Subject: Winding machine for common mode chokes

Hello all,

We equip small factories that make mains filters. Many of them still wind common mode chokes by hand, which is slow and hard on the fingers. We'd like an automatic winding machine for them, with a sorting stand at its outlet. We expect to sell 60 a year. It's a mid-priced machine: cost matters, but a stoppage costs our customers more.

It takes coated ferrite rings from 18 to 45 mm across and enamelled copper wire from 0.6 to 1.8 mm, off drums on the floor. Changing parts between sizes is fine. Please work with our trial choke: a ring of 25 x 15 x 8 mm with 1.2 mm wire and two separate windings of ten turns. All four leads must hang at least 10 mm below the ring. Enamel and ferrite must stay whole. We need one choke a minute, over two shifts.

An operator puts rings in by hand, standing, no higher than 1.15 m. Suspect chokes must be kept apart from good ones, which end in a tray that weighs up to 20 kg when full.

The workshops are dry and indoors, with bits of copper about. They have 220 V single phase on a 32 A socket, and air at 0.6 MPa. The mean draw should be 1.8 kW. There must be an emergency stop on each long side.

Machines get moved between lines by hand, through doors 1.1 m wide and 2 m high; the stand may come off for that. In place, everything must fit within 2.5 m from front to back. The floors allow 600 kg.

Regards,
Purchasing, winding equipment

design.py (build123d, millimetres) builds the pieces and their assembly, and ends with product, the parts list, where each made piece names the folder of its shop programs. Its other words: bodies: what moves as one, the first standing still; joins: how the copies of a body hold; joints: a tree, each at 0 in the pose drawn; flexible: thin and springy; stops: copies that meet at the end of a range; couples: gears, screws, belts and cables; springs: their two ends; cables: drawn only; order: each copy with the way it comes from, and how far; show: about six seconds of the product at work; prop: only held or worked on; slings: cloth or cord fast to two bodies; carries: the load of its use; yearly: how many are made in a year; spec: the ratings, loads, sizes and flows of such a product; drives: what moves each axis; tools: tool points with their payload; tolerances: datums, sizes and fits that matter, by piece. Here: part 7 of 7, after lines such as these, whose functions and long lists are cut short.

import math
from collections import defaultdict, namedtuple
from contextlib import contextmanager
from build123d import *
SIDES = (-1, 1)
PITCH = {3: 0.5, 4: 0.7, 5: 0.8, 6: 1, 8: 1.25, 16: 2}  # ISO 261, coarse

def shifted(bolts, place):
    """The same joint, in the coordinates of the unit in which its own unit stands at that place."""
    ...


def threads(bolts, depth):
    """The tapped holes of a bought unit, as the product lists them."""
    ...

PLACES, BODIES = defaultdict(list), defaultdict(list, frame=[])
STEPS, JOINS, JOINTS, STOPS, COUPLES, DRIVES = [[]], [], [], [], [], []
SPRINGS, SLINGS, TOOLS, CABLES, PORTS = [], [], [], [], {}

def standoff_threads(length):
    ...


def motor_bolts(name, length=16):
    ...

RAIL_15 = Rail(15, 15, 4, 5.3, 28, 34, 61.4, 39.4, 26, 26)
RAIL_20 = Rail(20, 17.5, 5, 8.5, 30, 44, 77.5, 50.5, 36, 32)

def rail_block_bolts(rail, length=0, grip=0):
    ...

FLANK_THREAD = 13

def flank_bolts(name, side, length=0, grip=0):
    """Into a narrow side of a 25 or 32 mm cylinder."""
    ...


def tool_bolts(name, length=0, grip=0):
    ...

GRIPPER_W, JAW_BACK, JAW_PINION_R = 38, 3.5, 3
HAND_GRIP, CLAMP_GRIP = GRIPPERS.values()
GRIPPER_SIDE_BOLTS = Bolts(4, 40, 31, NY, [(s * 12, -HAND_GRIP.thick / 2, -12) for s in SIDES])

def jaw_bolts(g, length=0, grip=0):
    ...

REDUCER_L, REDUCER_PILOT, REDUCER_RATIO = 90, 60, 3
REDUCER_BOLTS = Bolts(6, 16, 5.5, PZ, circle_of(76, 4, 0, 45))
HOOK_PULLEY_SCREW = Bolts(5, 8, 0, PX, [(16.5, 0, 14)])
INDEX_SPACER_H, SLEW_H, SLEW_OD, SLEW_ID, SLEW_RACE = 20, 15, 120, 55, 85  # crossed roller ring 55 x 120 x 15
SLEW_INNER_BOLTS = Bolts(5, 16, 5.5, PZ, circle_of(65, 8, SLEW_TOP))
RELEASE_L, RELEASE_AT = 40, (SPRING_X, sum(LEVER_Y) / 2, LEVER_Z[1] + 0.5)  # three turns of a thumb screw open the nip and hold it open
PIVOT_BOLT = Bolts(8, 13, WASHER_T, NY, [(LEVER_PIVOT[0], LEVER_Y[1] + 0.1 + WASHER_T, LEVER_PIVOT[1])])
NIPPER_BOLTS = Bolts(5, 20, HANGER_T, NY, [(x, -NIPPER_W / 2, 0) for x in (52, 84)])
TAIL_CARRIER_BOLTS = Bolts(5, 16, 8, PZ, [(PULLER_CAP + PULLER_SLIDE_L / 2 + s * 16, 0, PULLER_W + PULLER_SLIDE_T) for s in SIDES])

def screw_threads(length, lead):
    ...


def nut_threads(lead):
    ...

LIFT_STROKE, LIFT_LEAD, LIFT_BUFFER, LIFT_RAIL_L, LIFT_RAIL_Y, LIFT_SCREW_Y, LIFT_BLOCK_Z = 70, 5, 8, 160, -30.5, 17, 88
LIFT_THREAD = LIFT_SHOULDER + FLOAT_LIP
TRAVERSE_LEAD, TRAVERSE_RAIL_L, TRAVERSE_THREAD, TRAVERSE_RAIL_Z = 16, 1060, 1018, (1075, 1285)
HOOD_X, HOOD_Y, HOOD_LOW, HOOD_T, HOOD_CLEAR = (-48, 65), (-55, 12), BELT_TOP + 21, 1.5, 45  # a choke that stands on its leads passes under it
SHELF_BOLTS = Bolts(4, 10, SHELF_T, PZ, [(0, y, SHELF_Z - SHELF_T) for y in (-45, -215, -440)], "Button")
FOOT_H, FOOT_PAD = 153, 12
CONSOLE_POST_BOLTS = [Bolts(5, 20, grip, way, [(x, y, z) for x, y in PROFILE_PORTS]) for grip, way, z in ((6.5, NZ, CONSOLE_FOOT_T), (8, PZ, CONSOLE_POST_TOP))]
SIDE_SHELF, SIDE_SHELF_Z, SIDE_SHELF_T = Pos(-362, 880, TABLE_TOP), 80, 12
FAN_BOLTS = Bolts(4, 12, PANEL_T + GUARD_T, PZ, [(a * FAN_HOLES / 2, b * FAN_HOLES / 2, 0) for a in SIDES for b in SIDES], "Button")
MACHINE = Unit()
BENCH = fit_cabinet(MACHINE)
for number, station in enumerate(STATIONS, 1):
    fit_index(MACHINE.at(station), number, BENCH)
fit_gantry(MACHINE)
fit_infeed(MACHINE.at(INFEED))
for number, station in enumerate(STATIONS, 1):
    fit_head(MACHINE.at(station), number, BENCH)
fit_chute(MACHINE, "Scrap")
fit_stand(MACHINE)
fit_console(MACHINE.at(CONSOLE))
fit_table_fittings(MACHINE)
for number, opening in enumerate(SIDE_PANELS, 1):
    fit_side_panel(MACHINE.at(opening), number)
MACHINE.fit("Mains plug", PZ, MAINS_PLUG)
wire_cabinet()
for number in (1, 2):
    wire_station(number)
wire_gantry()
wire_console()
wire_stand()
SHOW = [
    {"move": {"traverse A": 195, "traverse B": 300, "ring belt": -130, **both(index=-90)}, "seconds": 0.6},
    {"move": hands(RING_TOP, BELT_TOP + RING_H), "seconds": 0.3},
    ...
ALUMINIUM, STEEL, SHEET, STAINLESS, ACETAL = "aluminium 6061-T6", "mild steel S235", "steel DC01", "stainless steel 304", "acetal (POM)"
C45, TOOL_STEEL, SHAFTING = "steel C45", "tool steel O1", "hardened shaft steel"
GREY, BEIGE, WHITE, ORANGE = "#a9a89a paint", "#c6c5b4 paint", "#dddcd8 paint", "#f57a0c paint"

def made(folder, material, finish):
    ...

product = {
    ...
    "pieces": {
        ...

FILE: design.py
        "Keyed coupling": {"bought": "jaw coupling 30 x 35, bore 14 with keyway, bore 10 with pin hole, 7.5 N m", "finish": "aluminium", "grams": 55},
        "Short cylinder": {"bought": "twin-rod air cylinder bore 16 x 20, two pistons, with reed switches", "finish": "aluminium", "grams": 190},
        "Short cylinder plate": {"bought": "twin-rod air cylinder bore 16 x 20, two pistons, with reed switches", "finish": "aluminium", "grams": 70, "threads": threads(tool_bolts("Short cylinder"), 8)},
        "Seating cylinder": {"bought": "twin-rod air cylinder bore 16 x 60, two pistons, with reed switches", "finish": "aluminium", "grams": 270},
        "Seating cylinder plate": {"bought": "twin-rod air cylinder bore 16 x 60, two pistons, with reed switches", "finish": "black anodised aluminium", "grams": 100, "threads": threads(tool_bolts("Seating cylinder"), 8)},
        "Lead cylinder": {"bought": "twin-rod air cylinder bore 16 x 40, two pistons, with reed switches", "finish": "aluminium", "grams": 230},
        "Lead cylinder plate": {"bought": "twin-rod air cylinder bore 16 x 40, two pistons, with reed switches", "finish": "aluminium", "grams": 85, "threads": threads(tool_bolts("Lead cylinder"), 8)},

        "Level cylinder": {"bought": "twin-rod air cylinder bore 16 x 30, two pistons, with reed switches", "finish": "aluminium", "grams": 210},
        "Level cylinder plate": {"bought": "twin-rod air cylinder bore 16 x 30, two pistons, with reed switches", "finish": "aluminium", "grams": 78, "threads": threads(tool_bolts("Level cylinder"), 8)},
        "Sorter cylinder": {"bought": "twin-rod air cylinder bore 16 x 70, two pistons, with reed switches", "finish": "aluminium", "grams": 290},
        "Sorter cylinder plate": {"bought": "twin-rod air cylinder bore 16 x 70, two pistons, with reed switches", "finish": "black anodised aluminium", "grams": 110, "threads": threads(tool_bolts("Sorter cylinder"), 8)},
        "Brake cylinder": {"bought": "twin-rod air cylinder bore 25 x 10, two pistons, with reed switches", "finish": "aluminium", "grams": 380, "threads": [t for s in SIDES for t in threads(flank_bolts("Brake cylinder", s), FLANK_THREAD)]},
        "Brake cylinder plate": {"bought": "twin-rod air cylinder bore 25 x 10, two pistons, with reed switches", "finish": "aluminium", "grams": 160, "threads": threads(tool_bolts("Brake cylinder"), 10)},
        "Cutter cylinder": {"bought": "twin-rod air cylinder bore 32 x 10, two pistons, with reed switches", "finish": "aluminium", "grams": 820, "threads": [t for s in SIDES for t in threads(flank_bolts("Cutter cylinder", s), FLANK_THREAD)]},
        "Cutter cylinder plate": {"bought": "twin-rod air cylinder bore 32 x 10, two pistons, with reed switches", "finish": "aluminium", "grams": 380, "threads": threads(tool_bolts("Cutter cylinder"), 15)},
        "Gripper": {"bought": "parallel air gripper, cylinder bore 16, 34 N, rack and pinion, with reed switches", "finish": "aluminium", "grams": 95, "threads": threads(GRIPPER_SIDE_BOLTS, 11)},
        "Gripper pinion": {"bought": "parallel air gripper, cylinder bore 16, 34 N, rack and pinion, with reed switches", "finish": "bright steel", "grams": 1},
        "Gripper jaw": {"bought": "parallel air gripper, cylinder bore 16, 34 N, rack and pinion, with reed switches", "finish": "blackened steel", "grams": 12, "threads": threads(jaw_bolts(HAND_GRIP), HAND_GRIP.face - JAW_BACK)},
        "Clamp gripper": {"bought": "parallel air gripper, cylinder bore 25, 120 N and 6 mm a jaw, rack and pinion, with reed switches", "finish": "aluminium", "grams": 190},
        "Clamp gripper pinion": {"bought": "parallel air gripper, cylinder bore 25, 120 N and 6 mm a jaw, rack and pinion, with reed switches", "finish": "bright steel", "grams": 1},
        "Clamp gripper jaw": {"bought": "parallel air gripper, cylinder bore 25, 120 N and 6 mm a jaw, rack and pinion, with reed switches", "finish": "blackened steel", "grams": 22, "threads": threads(jaw_bolts(CLAMP_GRIP), CLAMP_GRIP.face - JAW_BACK)},
        "Earth lug": {"bought": "crimp ring lug M5 for 4 mm2, tinned, with toothed face", "finish": "zinc steel", "grams": 2},
        "Earth stud": {"bought": "STUD M5x10"},
        "Proximity switch": {"bought": "flat inductive proximity switch 24 V, NPN, 28 x 10 x 6", "finish": "black plastic", "grams": 12},
        "Photo sensor": {"bought": "flat diffuse photoelectric sensor 24 V, NPN, range 5 to 40 with adjustable background suppression, 28 x 10 x 6", "finish": "black plastic", "grams": 12},
        "Temperature probe": {"bought": "Pt100 air temperature probe in a flat housing 28 x 10 x 6, three-wire", "finish": "aluminium", "grams": 10},
        "Sensor plug": {"bought": "sensor lead connector, 3-pole, 24 V, on a screw-on base", "finish": "#2458b0 plastic", "grams": 6},
        "Board spacer": {"bought": "nylon spacer sleeve 6 x 3.2 x 5", "finish": "white plastic", "grams": 0.2},
        "Sensor board": made("sensor_board", "FR4", "green"),
        "Ring core": {"bought": "coated ferrite ring core 25 x 15 x 8", "finish": "#2f9a3c paint", "grams": 12, "prop": True},
        "Hook column": made("hook_column", STEEL, "blackened steel"),
        "Column flange": made("column_flange", STEEL, "blackened steel"),
        "Column gusset": made("column_gusset", STEEL, "blackened steel"),
        "Drop channel": made("drop_channel", STAINLESS, "stainless steel"),
        "Channel flange": made("channel_flange", STAINLESS, "stainless steel"),
        "Channel bracket": made("channel_bracket", ALUMINIUM, "aluminium"),
        "Hook carriage": made("hook_carriage", ALUMINIUM, "aluminium"),
        "Hook flag": made("hook_flag", STEEL, "zinc steel"),
        "Belt clamp": made("belt_clamp", STEEL, "zinc steel"),
        "Hook stem": made("hook_stem", STAINLESS, "stainless steel"),
        "Hook": made("hook", "alloy steel 42CrMo4", "polished steel"),
        "Hook rail": {"bought": "profile rail and carriage 20, standard, 700 long, 17.8 kN", "finish": "ground steel", "grams": 1550},
        "Hook rail block": {"bought": "profile rail and carriage 20, standard, 700 long, 17.8 kN", "finish": "ground steel", "grams": 300, "threads": threads(rail_block_bolts(RAIL_20), 7)},
        "Hook reducer": {"bought": "planetary reducer 80 mm, 3:1, 40 N m, with input clamp", "finish": "aluminium", "grams": 1500, "threads": threads(REDUCER_BOLTS, 13) + threads(shifted(motor_bolts("Hook servo"), Pos(0, 0, -REDUCER_L)), 12)},
        "Hook reducer output": {"bought": "planetary reducer 80 mm, 3:1, 40 N m, with input clamp", "finish": "bright steel", "grams": 450},
        "Hook reducer input": {"bought": "planetary reducer 80 mm, 3:1, 40 N m, with input clamp", "finish": "bright steel", "grams": 150},
        "Hook pulley": {"bought": "timing pulley HTD 5M, 30 teeth, 15 mm belt, bore 16 with keyway", "finish": "aluminium", "grams": 95, "threads": threads(HOOK_PULLEY_SCREW, 8.5)},
        "Hook idler": {"bought": "idler pulley HTD 5M, 30 teeth, 15 mm belt, with ball bearings and sleeve", "finish": "aluminium", "grams": 90},
        "Hook idler sleeve": {"bought": "idler pulley HTD 5M, 30 teeth, 15 mm belt, with ball bearings and sleeve", "finish": "bright steel", "grams": 35},
        "Hook belt": {"bought": "timing belt HTD 5M, 15 wide, endless, 1480 long, 296 teeth", "finish": "black rubber", "grams": 90, "material": "rubber", "flexible": True},
        "Large washer M8": {"bought": "large washer ISO 7093 M8", "finish": "zinc steel", "grams": 6},
        "Index spacer": made("index_spacer", ALUMINIUM, "aluminium"),
        "Guide tube": made("guide_tube", ALUMINIUM, "aluminium"),
        "Hook guide plate": made("hook_guide_plate", ACETAL, "white plastic"),
        "Index gear arc": made("index_gear_arc", C45, "blackened steel"),
        "Gear shim": made("gear_shim", STAINLESS, "stainless steel"),
        "Gear sleeve": made("gear_sleeve", C45, "bright steel"),
        "Index pinion": made("index_pinion", C45, "blackened steel"),
        "Index motor plate": made("index_motor_plate", ALUMINIUM, "aluminium"),
        "Clamp pedestal": made("clamp_pedestal", ALUMINIUM, "aluminium"),
        "Clamp bar": made("clamp_bar", ALUMINIUM, "aluminium"),
        "Clamp finger": made("clamp_finger", ACETAL, "white plastic"),
        "Clamp rest": made("clamp_rest", ALUMINIUM, "aluminium"),
        "Index stop": made("index_stop", STAINLESS, "stainless steel"),
        "Pinion guard": made("pinion_guard", "PA12", "black plastic"),
        "Index bearing outer ring": {"bought": "crossed roller slewing ring 55 x 120 x 15 with mounting holes, static 29.5 kN", "finish": "ground steel", "grams": 620},
        "Index bearing inner ring": {"bought": "crossed roller slewing ring 55 x 120 x 15 with mounting holes, static 29.5 kN", "finish": "ground steel", "grams": 380, "threads": threads(SLEW_INNER_BOLTS, SLEW_H)},
        "Spindle housing": made("spindle_housing", ALUMINIUM, "aluminium"),
        "Spindle": made("spindle", C45, "bright steel"),
        "Wrap arm": made("wrap_arm", ALUMINIUM, "aluminium"),
        "Wrap roller": {"bought": "grooved wire guide roller 4 x 16 x 9 on a ball bearing, hardened and polished", "finish": "polished steel", "grams": 7},
        "Wrap roller hub": {"bought": "grooved wire guide roller 4 x 16 x 9 on a ball bearing, hardened and polished", "finish": "polished steel", "grams": 2},
        "Wrap plate": made("wrap_plate", ALUMINIUM, "#6f7072 anodised aluminium"),
        "Wrap saddle": made("wrap_saddle", ALUMINIUM, "aluminium"),
        "Wrap rail": {"bought": "profile rail and carriage 15, standard, 100 long, 11.4 kN", "finish": "ground steel", "grams": 145},
        "Wrap rail block": {"bought": "profile rail and carriage 15, standard, 100 long, 11.4 kN", "finish": "ground steel", "grams": 180, "threads": threads(rail_block_bolts(RAIL_15), 6)},
        "Belt guard": made("belt_guard", "PA12", "black plastic"),
        "Feed tyre": {"bought": "polyurethane feed tyre 18 x 12 x 10, 90 Shore A", "finish": "#b8827c rubber", "grams": 2},
        "Feed block": made("feed_block", ALUMINIUM, "#6f7072 anodised aluminium"),
        "Feed shaft": made("feed_shaft", C45, "bright steel"),
        "Feed gearhead": {"bought": "right-angle geared AC servo 100 W, 0.32 N m, 3000 rpm, flat 60 mm type, bevel gearbox 5:1, 17-bit encoder", "finish": "#d5d0c8 paint", "grams": 380},
        "Feed servo": {"bought": "right-angle geared AC servo 100 W, 0.32 N m, 3000 rpm, flat 60 mm type, bevel gearbox 5:1, 17-bit encoder", "finish": "black paint", "grams": 500},
        "Feed output": {"bought": "right-angle geared AC servo 100 W, 0.32 N m, 3000 rpm, flat 60 mm type, bevel gearbox 5:1, 17-bit encoder", "finish": "bright steel", "grams": 120},
        "Feed pulley": {"bought": "timing pulley HTD 3M, 24 teeth, 15 mm belt, bore 10 with clamp hub", "finish": "aluminium", "grams": 30},
        "Feed belt": {"bought": "timing belt HTD 3M, 15 wide, endless, 261 long, 87 teeth", "finish": "black rubber", "grams": 11, "material": "rubber", "flexible": True},
        "Feed belt guard": made("feed_belt_guard", "PA12", "black plastic"),
        "Spring block": made("spring_block", ALUMINIUM, "#8e8c88 anodised aluminium"),
        "Spindle pulley": {"bought": "timing pulley HTD 3M, 72 teeth, 15 mm belt, bore 12 with pin hole", "finish": "aluminium", "grams": 180},
        "Motor pulley": {"bought": "timing pulley HTD 3M, 24 teeth, 15 mm belt, bore 14 with clamp hub", "finish": "aluminium", "grams": 25},
        "Spindle belt": {"bought": "timing belt HTD 3M, 15 wide, endless, 420 long, 140 teeth", "finish": "black rubber", "grams": 17, "material": "rubber", "flexible": True},
        "Head plate": made("head_plate", STEEL, "#6f7072 steel"),
        "Head foot": made("head_foot", ALUMINIUM, "#6f7072 anodised aluminium"),
        "Head column": made("head_column", ALUMINIUM, "#6f7072 anodised aluminium"),
        "Head spacer": made("head_spacer", ALUMINIUM, "#6f7072 anodised aluminium"),
        "Wire guide": made("wire_guide", ALUMINIUM, "aluminium"),
        "Guide cover": made("guide_cover", STAINLESS, "#857a76 stainless steel"),
        "Cutter anvil": made("cutter_anvil", TOOL_STEEL, "ground steel"),
        "Cutter blade": made("cutter_blade", TOOL_STEEL, "ground steel"),
        "Cutter shoe": made("cutter_shoe", "phosphor bronze", "bronze"),
        "Wire brake pad": made("wire_brake_pad", ACETAL, "white plastic"),
        "Cutter guard": made("cutter_guard", SHEET, BEIGE),
        "Guard spacer": {"bought": "aluminium round spacer M5 x 25, plain, outside 10", "finish": "aluminium", "grams": 4},
        "Nozzle plate": made("nozzle_plate", ALUMINIUM, "aluminium"),
        "Nozzle": made("nozzle", STAINLESS, "#77747a steel"),
        "Nozzle liner": {"bought": "zirconia ceramic coil-winding nozzle 8 x 75, bore 1.4, polished, with lead-in", "finish": "white plastic", "grams": 20},
        "Tail deflector": made("tail_deflector", ALUMINIUM, "#7d8082 anodised aluminium"),
        "Pinch lever": made("pinch_lever", ALUMINIUM, "#8e8c88 anodised aluminium"),
        "Pinch spring": made("pinch_spring", "spring steel", "bright steel"),
        "Thumb screw": {"bought": "knurled thumb screw DIN 464 M5 x 40", "finish": "zinc steel", "grams": 20, "threads": [{"male": True, "d": 5, "pitch": 0.8, "from": [0, 0, 0], "to": [0, 0, -RELEASE_L]}]},
        "Nipper hanger": made("nipper_hanger", ALUMINIUM, "#6f7072 anodised aluminium"),
        "Lead stand": made("lead_stand", ALUMINIUM, "#6f7072 anodised aluminium"),
        "Lead nipper": {"bought": "square air nipper 36 x 36, cylinder double acting, 580 N, blades for 2 mm copper with sprung holding pads", "finish": "aluminium", "grams": 300, "threads": threads(NIPPER_BOLTS, 12)},
        "Lead nipper blade": {"bought": "square air nipper 36 x 36, cylinder double acting, 580 N, blades for 2 mm copper with sprung holding pads", "finish": "blackened steel", "grams": 12},
        "Lead nipper pad": {"bought": "square air nipper 36 x 36, cylinder double acting, 580 N, blades for 2 mm copper with sprung holding pads", "finish": "#c9902e rubber", "material": "TPU", "grams": 0.1},
        "Puller stand": made("puller_stand", ALUMINIUM, "aluminium"),
        "Puller cylinder": {"bought": "guided rodless air cylinder bore 20 x 125, with reed switches", "finish": "aluminium", "grams": 520},
        "Puller cylinder slide": {"bought": "guided rodless air cylinder bore 20 x 125, with reed switches", "finish": "black anodised aluminium", "grams": 130, "threads": threads(TAIL_CARRIER_BOLTS, 10)},
        "Tail carrier": made("tail_carrier", ALUMINIUM, "#6f7072 anodised aluminium"),
        "Tail pin": made("tail_pin", STAINLESS, "stainless steel"),
        "Tail bracket": made("tail_bracket", ALUMINIUM, "aluminium"),
        "Tail plate": made("tail_plate", ALUMINIUM, "#c9bfba anodised aluminium"),
        "Tail shoe": made("tail_shoe", ACETAL, "#55595a plastic"),
        "Tail fence": made("tail_fence", "PA12", "#55595a plastic"),
        "Pay-off mast": made("pay_off_mast", STAINLESS, "stainless steel"),
        "Wire eyelet": {"bought": "flanged ceramic wire eyelet for a 6 hole, bore 3", "finish": "#e8d8d0 plastic", "grams": 0.5},
        "Pinch roller": {"bought": "polyurethane-tyred ball bearing 5 x 18 x 8, with wire groove", "finish": "#b8827c rubber", "grams": 3},
        "Pinch roller hub": {"bought": "polyurethane-tyred ball bearing 5 x 18 x 8, with wire groove", "finish": "bright steel", "grams": 3},
        "Pivot screw": {"bought": "shoulder screw ISO 7379 10 x 16, M8", "finish": "blackened steel", "grams": 24, "threads": [{"male": True, "d": PIVOT_BOLT.size, "pitch": PITCH[PIVOT_BOLT.size], "from": [0, 0, 0], "to": [0, 0, -PIVOT_BOLT.length]}]},
        "Mast": made("mast", STEEL, "#96979b steel"),
        "Mast foot": made("mast_foot", STEEL, "#96979b steel"),
        "Pulley frame": made("pulley_frame", STAINLESS, "stainless steel"),
        "Guide blade": made("guide_blade", STAINLESS, "#bdbcae stainless steel"),
        "Wire tensioner": {"bought": "felt disc wire tensioner 20 mm with sprung knob, 2 to 20 N, M5 stud", "finish": "black plastic", "grams": 14, "threads": [{"male": True, "d": 5, "pitch": PITCH[5], "from": [0, 0, 0], "to": [0, 0, -6]}]},
        "Wire pulley": {"bought": "wire guide pulley 26 x 14, ceramic groove, with ball bearing", "finish": "black plastic", "grams": 12},
        "Bearing block": made("bearing_block", ALUMINIUM, "black anodised aluminium"),
        "Bearing retainer": made("bearing_retainer", STAINLESS, "stainless steel"),
        "Floating block": made("floating_block", ALUMINIUM, "black anodised aluminium"),
        "Nut housing": made("nut_housing", ALUMINIUM, "aluminium"),
        "Bearing nut": {"bought": "precision lock nut M12 x 1 with collar", "finish": "blackened steel", "grams": 18, "threads": [{"male": False, "d": 12, "pitch": 1, "from": [0, 0, -22], "to": [0, 0, -30]}]},
        "Lift base": made("lift_base", "aluminium 6063-T6", "aluminium"),
        "Lift flag": made("lift_flag", STEEL, "zinc steel"),
        "Lift end plate": made("lift_end_plate", ALUMINIUM, "black anodised aluminium"),
        "Lift motor plate": made("lift_motor_plate", ALUMINIUM, "black anodised aluminium"),
        "Lift slide": made("lift_slide", ALUMINIUM, "aluminium"),
        "Lift cheek": made("lift_cheek", ALUMINIUM, "aluminium"),
        "Gripper carrier": made("gripper_carrier", ALUMINIUM, "#5f9c86 anodised aluminium"),
        "Transfer finger": made("transfer_finger", ACETAL, "black plastic"),
        "Lift rail": {"bought": "profile rail and carriage 15, standard, 160 long, 11.4 kN", "finish": "ground steel", "grams": 230},
        "Lift rail block": {"bought": "profile rail and carriage 15, standard, 160 long, 11.4 kN", "finish": "ground steel", "grams": 180, "threads": threads(rail_block_bolts(RAIL_15), 6)},
        "Lift ball screw": {"bought": "ball screw and nut 16 x 5, thread 142 long, 13.5 kN", "finish": "bright steel", "grams": 250, "threads": screw_threads(LIFT_THREAD, LIFT_LEAD)},
        "Lift ball nut": {"bought": "ball screw and nut 16 x 5, thread 142 long, 13.5 kN", "finish": "grey steel", "grams": 210, "threads": nut_threads(LIFT_LEAD)},
        "Ring buffer": {"bought": "self-adhesive polyurethane stop ring 28 x 18 x 8", "finish": "black rubber", "grams": 3},
        "Gantry base": made("gantry_base", ALUMINIUM, "aluminium"),
        "Gantry post": made("gantry_post", ALUMINIUM, "#8f8d92 anodised aluminium"),
        "Gantry beam": made("gantry_beam", STEEL, "#6f7072 steel"),
        "Gantry end plate": made("gantry_end_plate", ALUMINIUM, BEIGE),
        "Upper end block": made("upper_end_block", ALUMINIUM, "#c4c3c0 anodised aluminium"),
        "Middle end block": made("middle_end_block", ALUMINIUM, "#c4c3c0 anodised aluminium"),
        "Lower end block": made("lower_end_block", ALUMINIUM, "#c4c3c0 anodised aluminium"),
        "Gantry motor plate": made("gantry_motor_plate", ALUMINIUM, "aluminium"),
        "Saddle": made("saddle", ALUMINIUM, "aluminium"),
        "Saddle flag": made("saddle_flag", STEEL, "zinc steel"),
        "Chain tray": made("chain_tray", STEEL, BEIGE),
        "Chain arm A": made("chain_arm_a", STAINLESS, "stainless steel"),
        "Chain arm B": made("chain_arm_b", STAINLESS, "stainless steel"),
        "Valve plate": made("valve_plate", ALUMINIUM, "aluminium"),
        "Valve box": made("valve_box", SHEET, BEIGE),
        "Valve box end": made("valve_box_end", SHEET, BEIGE),
        "Traverse rail": {"bought": "profile rail and carriage 15, standard, 1060 long, 11.4 kN", "finish": "ground steel", "grams": 1540},
        "Traverse rail block": {"bought": "profile rail and carriage 15, standard, 1060 long, 11.4 kN", "finish": "ground steel", "grams": 180, "threads": threads(rail_block_bolts(RAIL_15), 6)},
        "Traverse ball screw": {"bought": "ball screw and nut 16 x 16, thread 1018 long, 7.1 kN", "finish": "bright steel", "grams": 1500, "threads": screw_threads(TRAVERSE_THREAD, TRAVERSE_LEAD)},
        "Traverse ball nut": {"bought": "ball screw and nut 16 x 16, thread 1018 long, 7.1 kN", "finish": "grey steel", "grams": 210, "threads": nut_threads(TRAVERSE_LEAD)},
        "Cable chain A": {"bought": "closed cable chain 22 x 44, bend radius 68, 600 long, with end brackets", "finish": "#2c2c34 plastic", "grams": 330, "material": "PA6", "flexible": True},
        "Cable chain B": {"bought": "closed cable chain 22 x 44, bend radius 68, 600 long, with end brackets", "finish": "#2c2c34 plastic", "grams": 330, "material": "PA6", "flexible": True},
        "Valve manifold": {"bought": "valve manifold, 22 solenoid valves 5/2, 24 V 1 W, 6 regulator plates, input block for 40 reed switches, with bus plug", "finish": "aluminium", "grams": 2150},
        "Conveyor side": made("conveyor_side", ALUMINIUM, "aluminium"),
        "Conveyor bed": made("conveyor_bed", ALUMINIUM, "aluminium"),
        "Conveyor leg": made("conveyor_leg", ALUMINIUM, "aluminium"),
        "Conveyor roller": made("conveyor_roller", ALUMINIUM, "aluminium"),
        "Drive shaft": made("drive_shaft", SHAFTING, "ground steel"),
        "Idler shaft": made("idler_shaft", SHAFTING, "ground steel"),
        "Motor bracket": made("motor_bracket", STEEL, "#6b5f58 steel"),
        "Bracket foot": made("bracket_foot", STEEL, "#6b5f58 steel"),
        "Bracket gusset": made("bracket_gusset", STEEL, "#6b5f58 steel"),
        "Coupling guard": made("coupling_guard", STAINLESS, "stainless steel"),
        "Ring guide": made("ring_guide", ACETAL, "white plastic"),
        "Ring stop": made("ring_stop", ALUMINIUM, "aluminium"),
        "Outfeed hood": made("outfeed_hood", STAINLESS, "#8a8078 stainless steel"),
        "Chute hood": made("chute_hood", STAINLESS, "#b5a6a0 stainless steel"),
        "Hood post": {"bought": "stainless round standoff 7 x 45, M4 male and female", "finish": "stainless steel", "grams": 13, "threads": standoff_threads(HOOD_CLEAR)},
        "Conveyor belt": {"bought": "elastic polyurethane flat belt 56 x 1.5, endless, 685 long", "finish": "#3c4a42 rubber", "grams": 70, "material": "rubber", "flexible": True},
        "Stand front leg": made("stand_front_leg", STEEL, GREY),
        "Stand rear leg": made("stand_rear_leg", STEEL, GREY),
        "Stand cross rail": made("stand_cross_rail", STEEL, GREY),
        "Stand side rail": made("stand_side_rail", STEEL, GREY),
        "Foot bar": made("foot_bar", STEEL, GREY),
        "Castor plate": made("castor_plate", STEEL, GREY),
        "Stand front panel": made("stand_front_panel", SHEET, GREY),
        "Stand side panel": made("stand_side_panel", SHEET, GREY),
        "Stand floor": made("stand_floor", SHEET, GREY),
        "Stand ledge": made("stand_ledge", STEEL, GREY),
        "Lug": made("lug", STEEL, GREY),
        "Stand top": made("stand_top", ALUMINIUM, ORANGE),
        "Shelf": made("shelf", ALUMINIUM, ORANGE),
        "Dock strap": made("dock_strap", STAINLESS, "stainless steel"),
        "Sorter bracket": made("sorter_bracket", STEEL, "#6b5f58 steel"),
        "Sorter foot": made("sorter_foot", STEEL, "#6b5f58 steel"),
        "Sorter gusset": made("sorter_gusset", STEEL, "#6b5f58 steel"),
        "Sorter saddle": made("sorter_saddle", ALUMINIUM, "black anodised aluminium"),
        "Sorter paddle": made("sorter_paddle", ACETAL, "#d8d2c0 plastic"),
        "Reject duct": made("reject_duct", STAINLESS, "#8b8078 stainless steel"),
        "Duct flange": made("duct_flange", STAINLESS, "#8b8078 stainless steel"),
        "Outfeed chute": made("outfeed_chute", STAINLESS, "#77777a stainless steel"),
        "Outfeed chute prop": made("outfeed_chute_prop", STAINLESS, "stainless steel"),
        "Scrap chute": made("scrap_chute", STAINLESS, "#8c8a88 stainless steel"),
        "Scrap chute prop": made("scrap_chute_prop", STAINLESS, "stainless steel"),
        "Shelf bracket": {"bought": "heavy-duty steel shelf bracket 450, U section with strut, 60 kg", "finish": "stainless steel", "grams": 520, "threads": threads(SHELF_BOLTS, 4)},
        "Stand grommet": {"bought": "rubber grommet for a 26 hole in 10 plate", "finish": "black rubber", "grams": 6, "material": "rubber"},
        "Castor": {"bought": "swivel castor, top plate 70 x 58, 63 x 28 polyamide, 150 kg", "finish": "zinc steel", "grams": 260},
        "Swivelled castor": {"bought": "swivel castor, top plate 70 x 58, 63 x 28 polyamide, 150 kg", "finish": "zinc steel", "grams": 260},
        "Castor wheel": {"bought": "swivel castor, top plate 70 x 58, 63 x 28 polyamide, 150 kg", "finish": "#77744c plastic", "grams": 110},
        "Cabinet castor": {"bought": "low-built heavy-duty swivel castor, 85 high, top plate 80 x 70, 63 x 36 polyamide, 300 kg", "finish": "zinc steel", "grams": 560},
        "Cabinet castor wheel": {"bought": "low-built heavy-duty swivel castor, 85 high, top plate 80 x 70, 63 x 36 polyamide, 300 kg", "finish": "#77744c plastic", "grams": 150},
        "Levelling foot": {"bought": "levelling foot M16 x 110, base 80, rubber pad, 1000 kg", "finish": "chrome", "grams": 480, "threads": [{"male": True, "d": 16, "pitch": 2, "from": [0, 0, 45], "to": [0, 0, FOOT_H]}]},
        "Levelling foot pad": {"bought": "levelling foot M16 x 110, base 80, rubber pad, 1000 kg", "finish": "#a4472a rubber", "grams": 70},
        "Console foot": made("console_foot", ALUMINIUM, "aluminium"),
        "Console collar": made("console_collar", ALUMINIUM, "#77787a anodised aluminium"),
        "Console face": made("console_face", SHEET, WHITE),
        "Console back": made("console_back", SHEET, WHITE),
        "Console cover": made("console_cover", SHEET, WHITE),
        "Console pad": made("console_pad", STEEL, WHITE),
        "Console grommet": {"bought": "rubber grommet for a 25 hole in 2 sheet", "finish": "black rubber", "grams": 3, "material": "rubber"},
        "Console end": made("console_end", SHEET, WHITE),
        "Console post": {"bought": "aluminium slot profile 40 x 40, 367 long, ends tapped M5", "finish": "#77787a anodised aluminium", "grams": 560, "threads": threads(CONSOLE_POST_BOLTS[0], 16) + threads(CONSOLE_POST_BOLTS[1], 16)},
        "Touch screen": {"bought": "touch panel 7 inch, 24 V 7 W, with a clip at each corner", "finish": "#2a2c30 plastic", "grams": 600},
        "Start button": {"bought": "push button 22 mm, flush, green, 1 NO, with fixing clamp", "finish": "#1d4a30 plastic", "grams": 35},
        "Stop button": {"bought": "push button 22 mm, flush, black, 1 NC, with fixing clamp", "finish": "black plastic", "grams": 35},
        "Reset button": {"bought": "push button 22 mm, flush, blue, 1 NO, with fixing clamp", "finish": "#24407a plastic", "grams": 35},
        "Emergency stop": {"bought": "emergency stop button 22 mm, 30 mm head, twist release, 2 NC, with fixing clamp", "finish": "#b3201a plastic", "grams": 55},
        "Tower lamp": {"bought": "LED tower lamp 24 V 2 W, one green tier with buzzer, on a stem", "finish": "#e4e2e0 plastic", "grams": 190},
        "Tower lamp lens": {"bought": "LED tower lamp 24 V 2 W, one green tier with buzzer, on a stem", "finish": "#089a3e plastic", "grams": 25},
        "Side shelf": made("side_shelf", ALUMINIUM, "#b8542a paint"),
        "Side shelf post": {"bought": "stainless round standoff 7 x 80, M4 male and female", "finish": "stainless steel", "grams": 23, "threads": standoff_threads(SIDE_SHELF_Z)},
        "Stop box": {"bought": "push-button box 56 x 70 x 52, one hole 22 mm", "finish": "#e6d48a plastic", "grams": 90},
        "Air service unit": {"bought": "air service unit G1/4: filter, regulator, pressure switch, dump valve 24 V, hose plug, on a foot", "finish": "#26272a paint", "grams": 750},
        "Backplate": made("backplate", "galvanised steel DX51D", "zinc steel"),
        "Chip shield": made("chip_shield", "galvanised steel DX51D", "zinc steel"),
        "Edge trim": {"bought": "rubber edge trim, U section for 4 sheet, 365 long", "finish": "black rubber", "grams": 12, "material": "rubber"},
        "DIN rail": {"bought": "top-hat rail EN 60715, 35 x 7.5, 800 long", "finish": "zinc steel", "grams": 260},
        "Servo drive": {"bought": "AC servo drive 230 V, 400 W, 2.8 A, 10 A peak, with safe torque off and brake output", "finish": "#33353a plastic", "grams": 780},
        "Hook drive": {"bought": "AC servo drive 230 V, 750 W, 5.5 A, 17 A peak, with safe torque off and brake output", "finish": "#33353a plastic", "grams": 950},
        "Stepper drive": {"bought": "closed-loop stepper drive 48 V, 6 A", "finish": "#1f3a2c plastic", "grams": 560},
        "PLC": {"bought": "motion PLC 24 V, 16 bus axes, 32 inputs, 32 outputs", "finish": "#2f3136 plastic", "grams": 650},
        "Input and output block": {"bought": "PLC extension 24 V, 32 inputs", "finish": "#2f3136 plastic", "grams": 300},
        "Safety relay": {"bought": "two-channel safety relay 24 V, manual reset, with instant and off-delayed contacts, set to 0.2 s", "finish": "#e2c21c plastic", "grams": 190},
        "Signal terminals": {"bought": "row of 38 rail terminals 1.5 mm2", "finish": "#9a9c9e plastic", "grams": 300},
        "Power supply": {"bought": "rail power supply 230 V to 24 V, 10 A, 240 W", "finish": "aluminium", "grams": 1000},
        "Stepper supply": {"bought": "rail power supply 230 V to 48 V, 5 A, 240 W", "finish": "aluminium", "grams": 1000},
        "Power terminals": {"bought": "row of 18 rail terminals 6 mm2, with earth terminals", "finish": "#9a9c9e plastic", "grams": 260},
        "Fuse terminals": {"bought": "row of 6 rail fuse terminals with 5 x 20 fuses: T1A and T4A for 230 V, 4 of T4A for 24 V", "finish": "#55585c plastic", "grams": 90},
        "Contactor": {"bought": "contactor 40 A, coil 24 V", "finish": "#d8d8d4 plastic", "grams": 400},
        "Branch breakers": {"bought": "row of 5 miniature circuit breakers, 1-pole and neutral, 230 V: 4 of C13, 1 of C6", "finish": "#e8e8e4 plastic", "grams": 600},
        "Mains filter": {"bought": "rail mains filter 250 V 36 A", "finish": "zinc steel", "grams": 550},
        "Circuit breaker": {"bought": "miniature circuit breaker, 2-pole, C32, 230 V", "finish": "#e8e8e4 plastic", "grams": 240},
        "Cable tie": {"bought": "cable tie 4.8 x 200 on a screw-on saddle", "finish": "black plastic", "grams": 3},
        "Corner post": made("corner_post", STEEL, GREY),
        "Middle post": made("middle_post", STEEL, GREY),
        "Backplate post": made("backplate_post", STEEL, GREY),
        "Cross rail": made("cross_rail", STEEL, GREY),
        "Side rail": made("side_rail", STEEL, GREY),
        "Corner plate": made("corner_plate", STEEL, GREY),
        "Cabinet floor": made("cabinet_floor", SHEET, GREY),
        "Panel tab": made("panel_tab", STEEL, GREY),
        "Near panel": made("near_panel", SHEET, GREY),
        "Far panel": made("far_panel", SHEET, GREY),
        "Side panel": made("side_panel", SHEET, GREY),
        "Table": made("table", STEEL, "polished steel"),
        "Fan": {"bought": "mains axial fan 120 x 120 x 38, 230 V 20 W, 160 m3/h", "finish": "black paint", "grams": 550, "threads": threads(FAN_BOLTS, 10)},
        "Fan guard": {"bought": "wire fan guard 120", "finish": "chrome", "grams": 45},
        "Temperature controller": {"bought": "panel temperature controller 48 x 48, Pt100 input, relay output 3 A, with panel clip", "finish": "#1c1c1e plastic", "grams": 150},
        "Panel grommet": {"bought": "rubber grommet for a 44 hole in 1.5 sheet", "finish": "black rubber", "grams": 8, "material": "rubber"},
        "Table grommet": {"bought": "rubber grommet for a 44 hole in 12 plate", "finish": "black rubber", "grams": 14, "material": "rubber"},
        "Mains isolator": {"bought": "lockable mains switch 40 A, 2-pole, plate 48 x 48, with fixing clamp", "finish": "#b3201a plastic", "grams": 130},
        "Mains plug": {"bought": "mains plug IEC 60309, 230 V 32 A, with cord clamp", "finish": "#24509a plastic", "grams": 200},
        "Mains gland": {"bought": "cable gland M25 with lock nut, cord clamp", "finish": "black plastic", "grams": 22},
        "Button screw M4x6": {"bought": "ISO7380 M4x6"},
        "Button screw M4x8": {"bought": "ISO7380 M4x8"},
        "Button screw M4x10": {"bought": "ISO7380 M4x10"},
        "Button screw M4x12": {"bought": "ISO7380 M4x12"},
        "Button screw M4x20": {"bought": "ISO7380 M4x20"},
        "Button screw M5x8": {"bought": "ISO7380 M5x8"},
        "Button screw M5x12": {"bought": "ISO7380 M5x12"},
        "Button screw M5x16": {"bought": "ISO7380 M5x16"},
        "Button screw M5x35": {"bought": "ISO7380 M5x35"},
        "Button screw M5x40": {"bought": "ISO7380 M5x40"},
        "Cap screw M3x6": {"bought": "ISO4762 M3x6"},
        "Cap screw M3x8": {"bought": "ISO4762 M3x8"},
        "Cap screw M3x10": {"bought": "ISO4762 M3x10"},
        "Cap screw M3x14": {"bought": "ISO4762 M3x14"},
        "Cap screw M4x6": {"bought": "ISO4762 M4x6"},
        "Cap screw M4x8": {"bought": "ISO4762 M4x8"},
        "Cap screw M4x12": {"bought": "ISO4762 M4x12"},
        "Cap screw M4x16": {"bought": "ISO4762 M4x16"},
        "Cap screw M4x20": {"bought": "ISO4762 M4x20"},
        "Cap screw M4x25": {"bought": "ISO4762 M4x25"},
        "Cap screw M4x30": {"bought": "ISO4762 M4x30"},
        "Cap screw M4x40": {"bought": "ISO4762 M4x40"},
        "Cap screw M4x50": {"bought": "ISO4762 M4x50"},
        "Cap screw M4x60": {"bought": "ISO4762 M4x60"},
        "Cap screw M5x8": {"bought": "ISO4762 M5x8"},
        "Cap screw M5x10": {"bought": "ISO4762 M5x10"},
        "Cap screw M5x12": {"bought": "ISO4762 M5x12"},
        "Cap screw M5x16": {"bought": "ISO4762 M5x16"},
        "Cap screw M5x20": {"bought": "ISO4762 M5x20"},
        "Cap screw M5x25": {"bought": "ISO4762 M5x25"},
        "Cap screw M5x30": {"bought": "ISO4762 M5x30"},
        "Cap screw M5x35": {"bought": "ISO4762 M5x35"},
        "Cap screw M5x40": {"bought": "ISO4762 M5x40"},
        "Cap screw M5x45": {"bought": "ISO4762 M5x45"},
        "Cap screw M5x50": {"bought": "ISO4762 M5x50"},
        "Cap screw M5x60": {"bought": "ISO4762 M5x60"},
        "Cap screw M6x12": {"bought": "ISO4762 M6x12"},
        "Cap screw M6x16": {"bought": "ISO4762 M6x16"},
        "Cap screw M6x20": {"bought": "ISO4762 M6x20"},
        "Cap screw M6x25": {"bought": "ISO4762 M6x25"},
        "Cap screw M6x35": {"bought": "ISO4762 M6x35"},
        "Cap screw M6x45": {"bought": "ISO4762 M6x45"},
        "Cap screw M6x100": {"bought": "ISO4762 M6x100"},
        "Cap screw M8x12": {"bought": "ISO4762 M8x12"},
        "Cap screw M8x20": {"bought": "ISO4762 M8x20"},
        "Cap screw M8x30": {"bought": "ISO4762 M8x30"},
        "Cap screw M8x55": {"bought": "ISO4762 M8x55"},
        "Set screw M4x6": {"bought": "ISO4026 M4x6"},
        "Set screw M4x8": {"bought": "ISO4026 M4x8"},
        "Set screw M5x8": {"bought": "ISO4026 M5x8"},
    },
    "bodies": BODIES,
    "joins": JOINS,
    "joints": JOINTS,
    "stops": STOPS,
    "couples": COUPLES,
    "drives": DRIVES,
    "springs": SPRINGS,
    "slings": SLINGS,
    "tools": TOOLS,
    "carries": [{"on": ["Shelf-1"], "newtons": 200}],  # a tray of wound parts
    "cables": CABLES,
    "order": STEPS[0],
    "show": SHOW,
    "tolerances": {"together": [["Column flange", "Table"], ["Index spacer", "Table"], ["Head foot", "Table"], ["Clamp pedestal", "Index gear arc"]]},  # their dowel holes
    "spec": {"grams": 450000, "volts": 220, "watts": 1800},
}
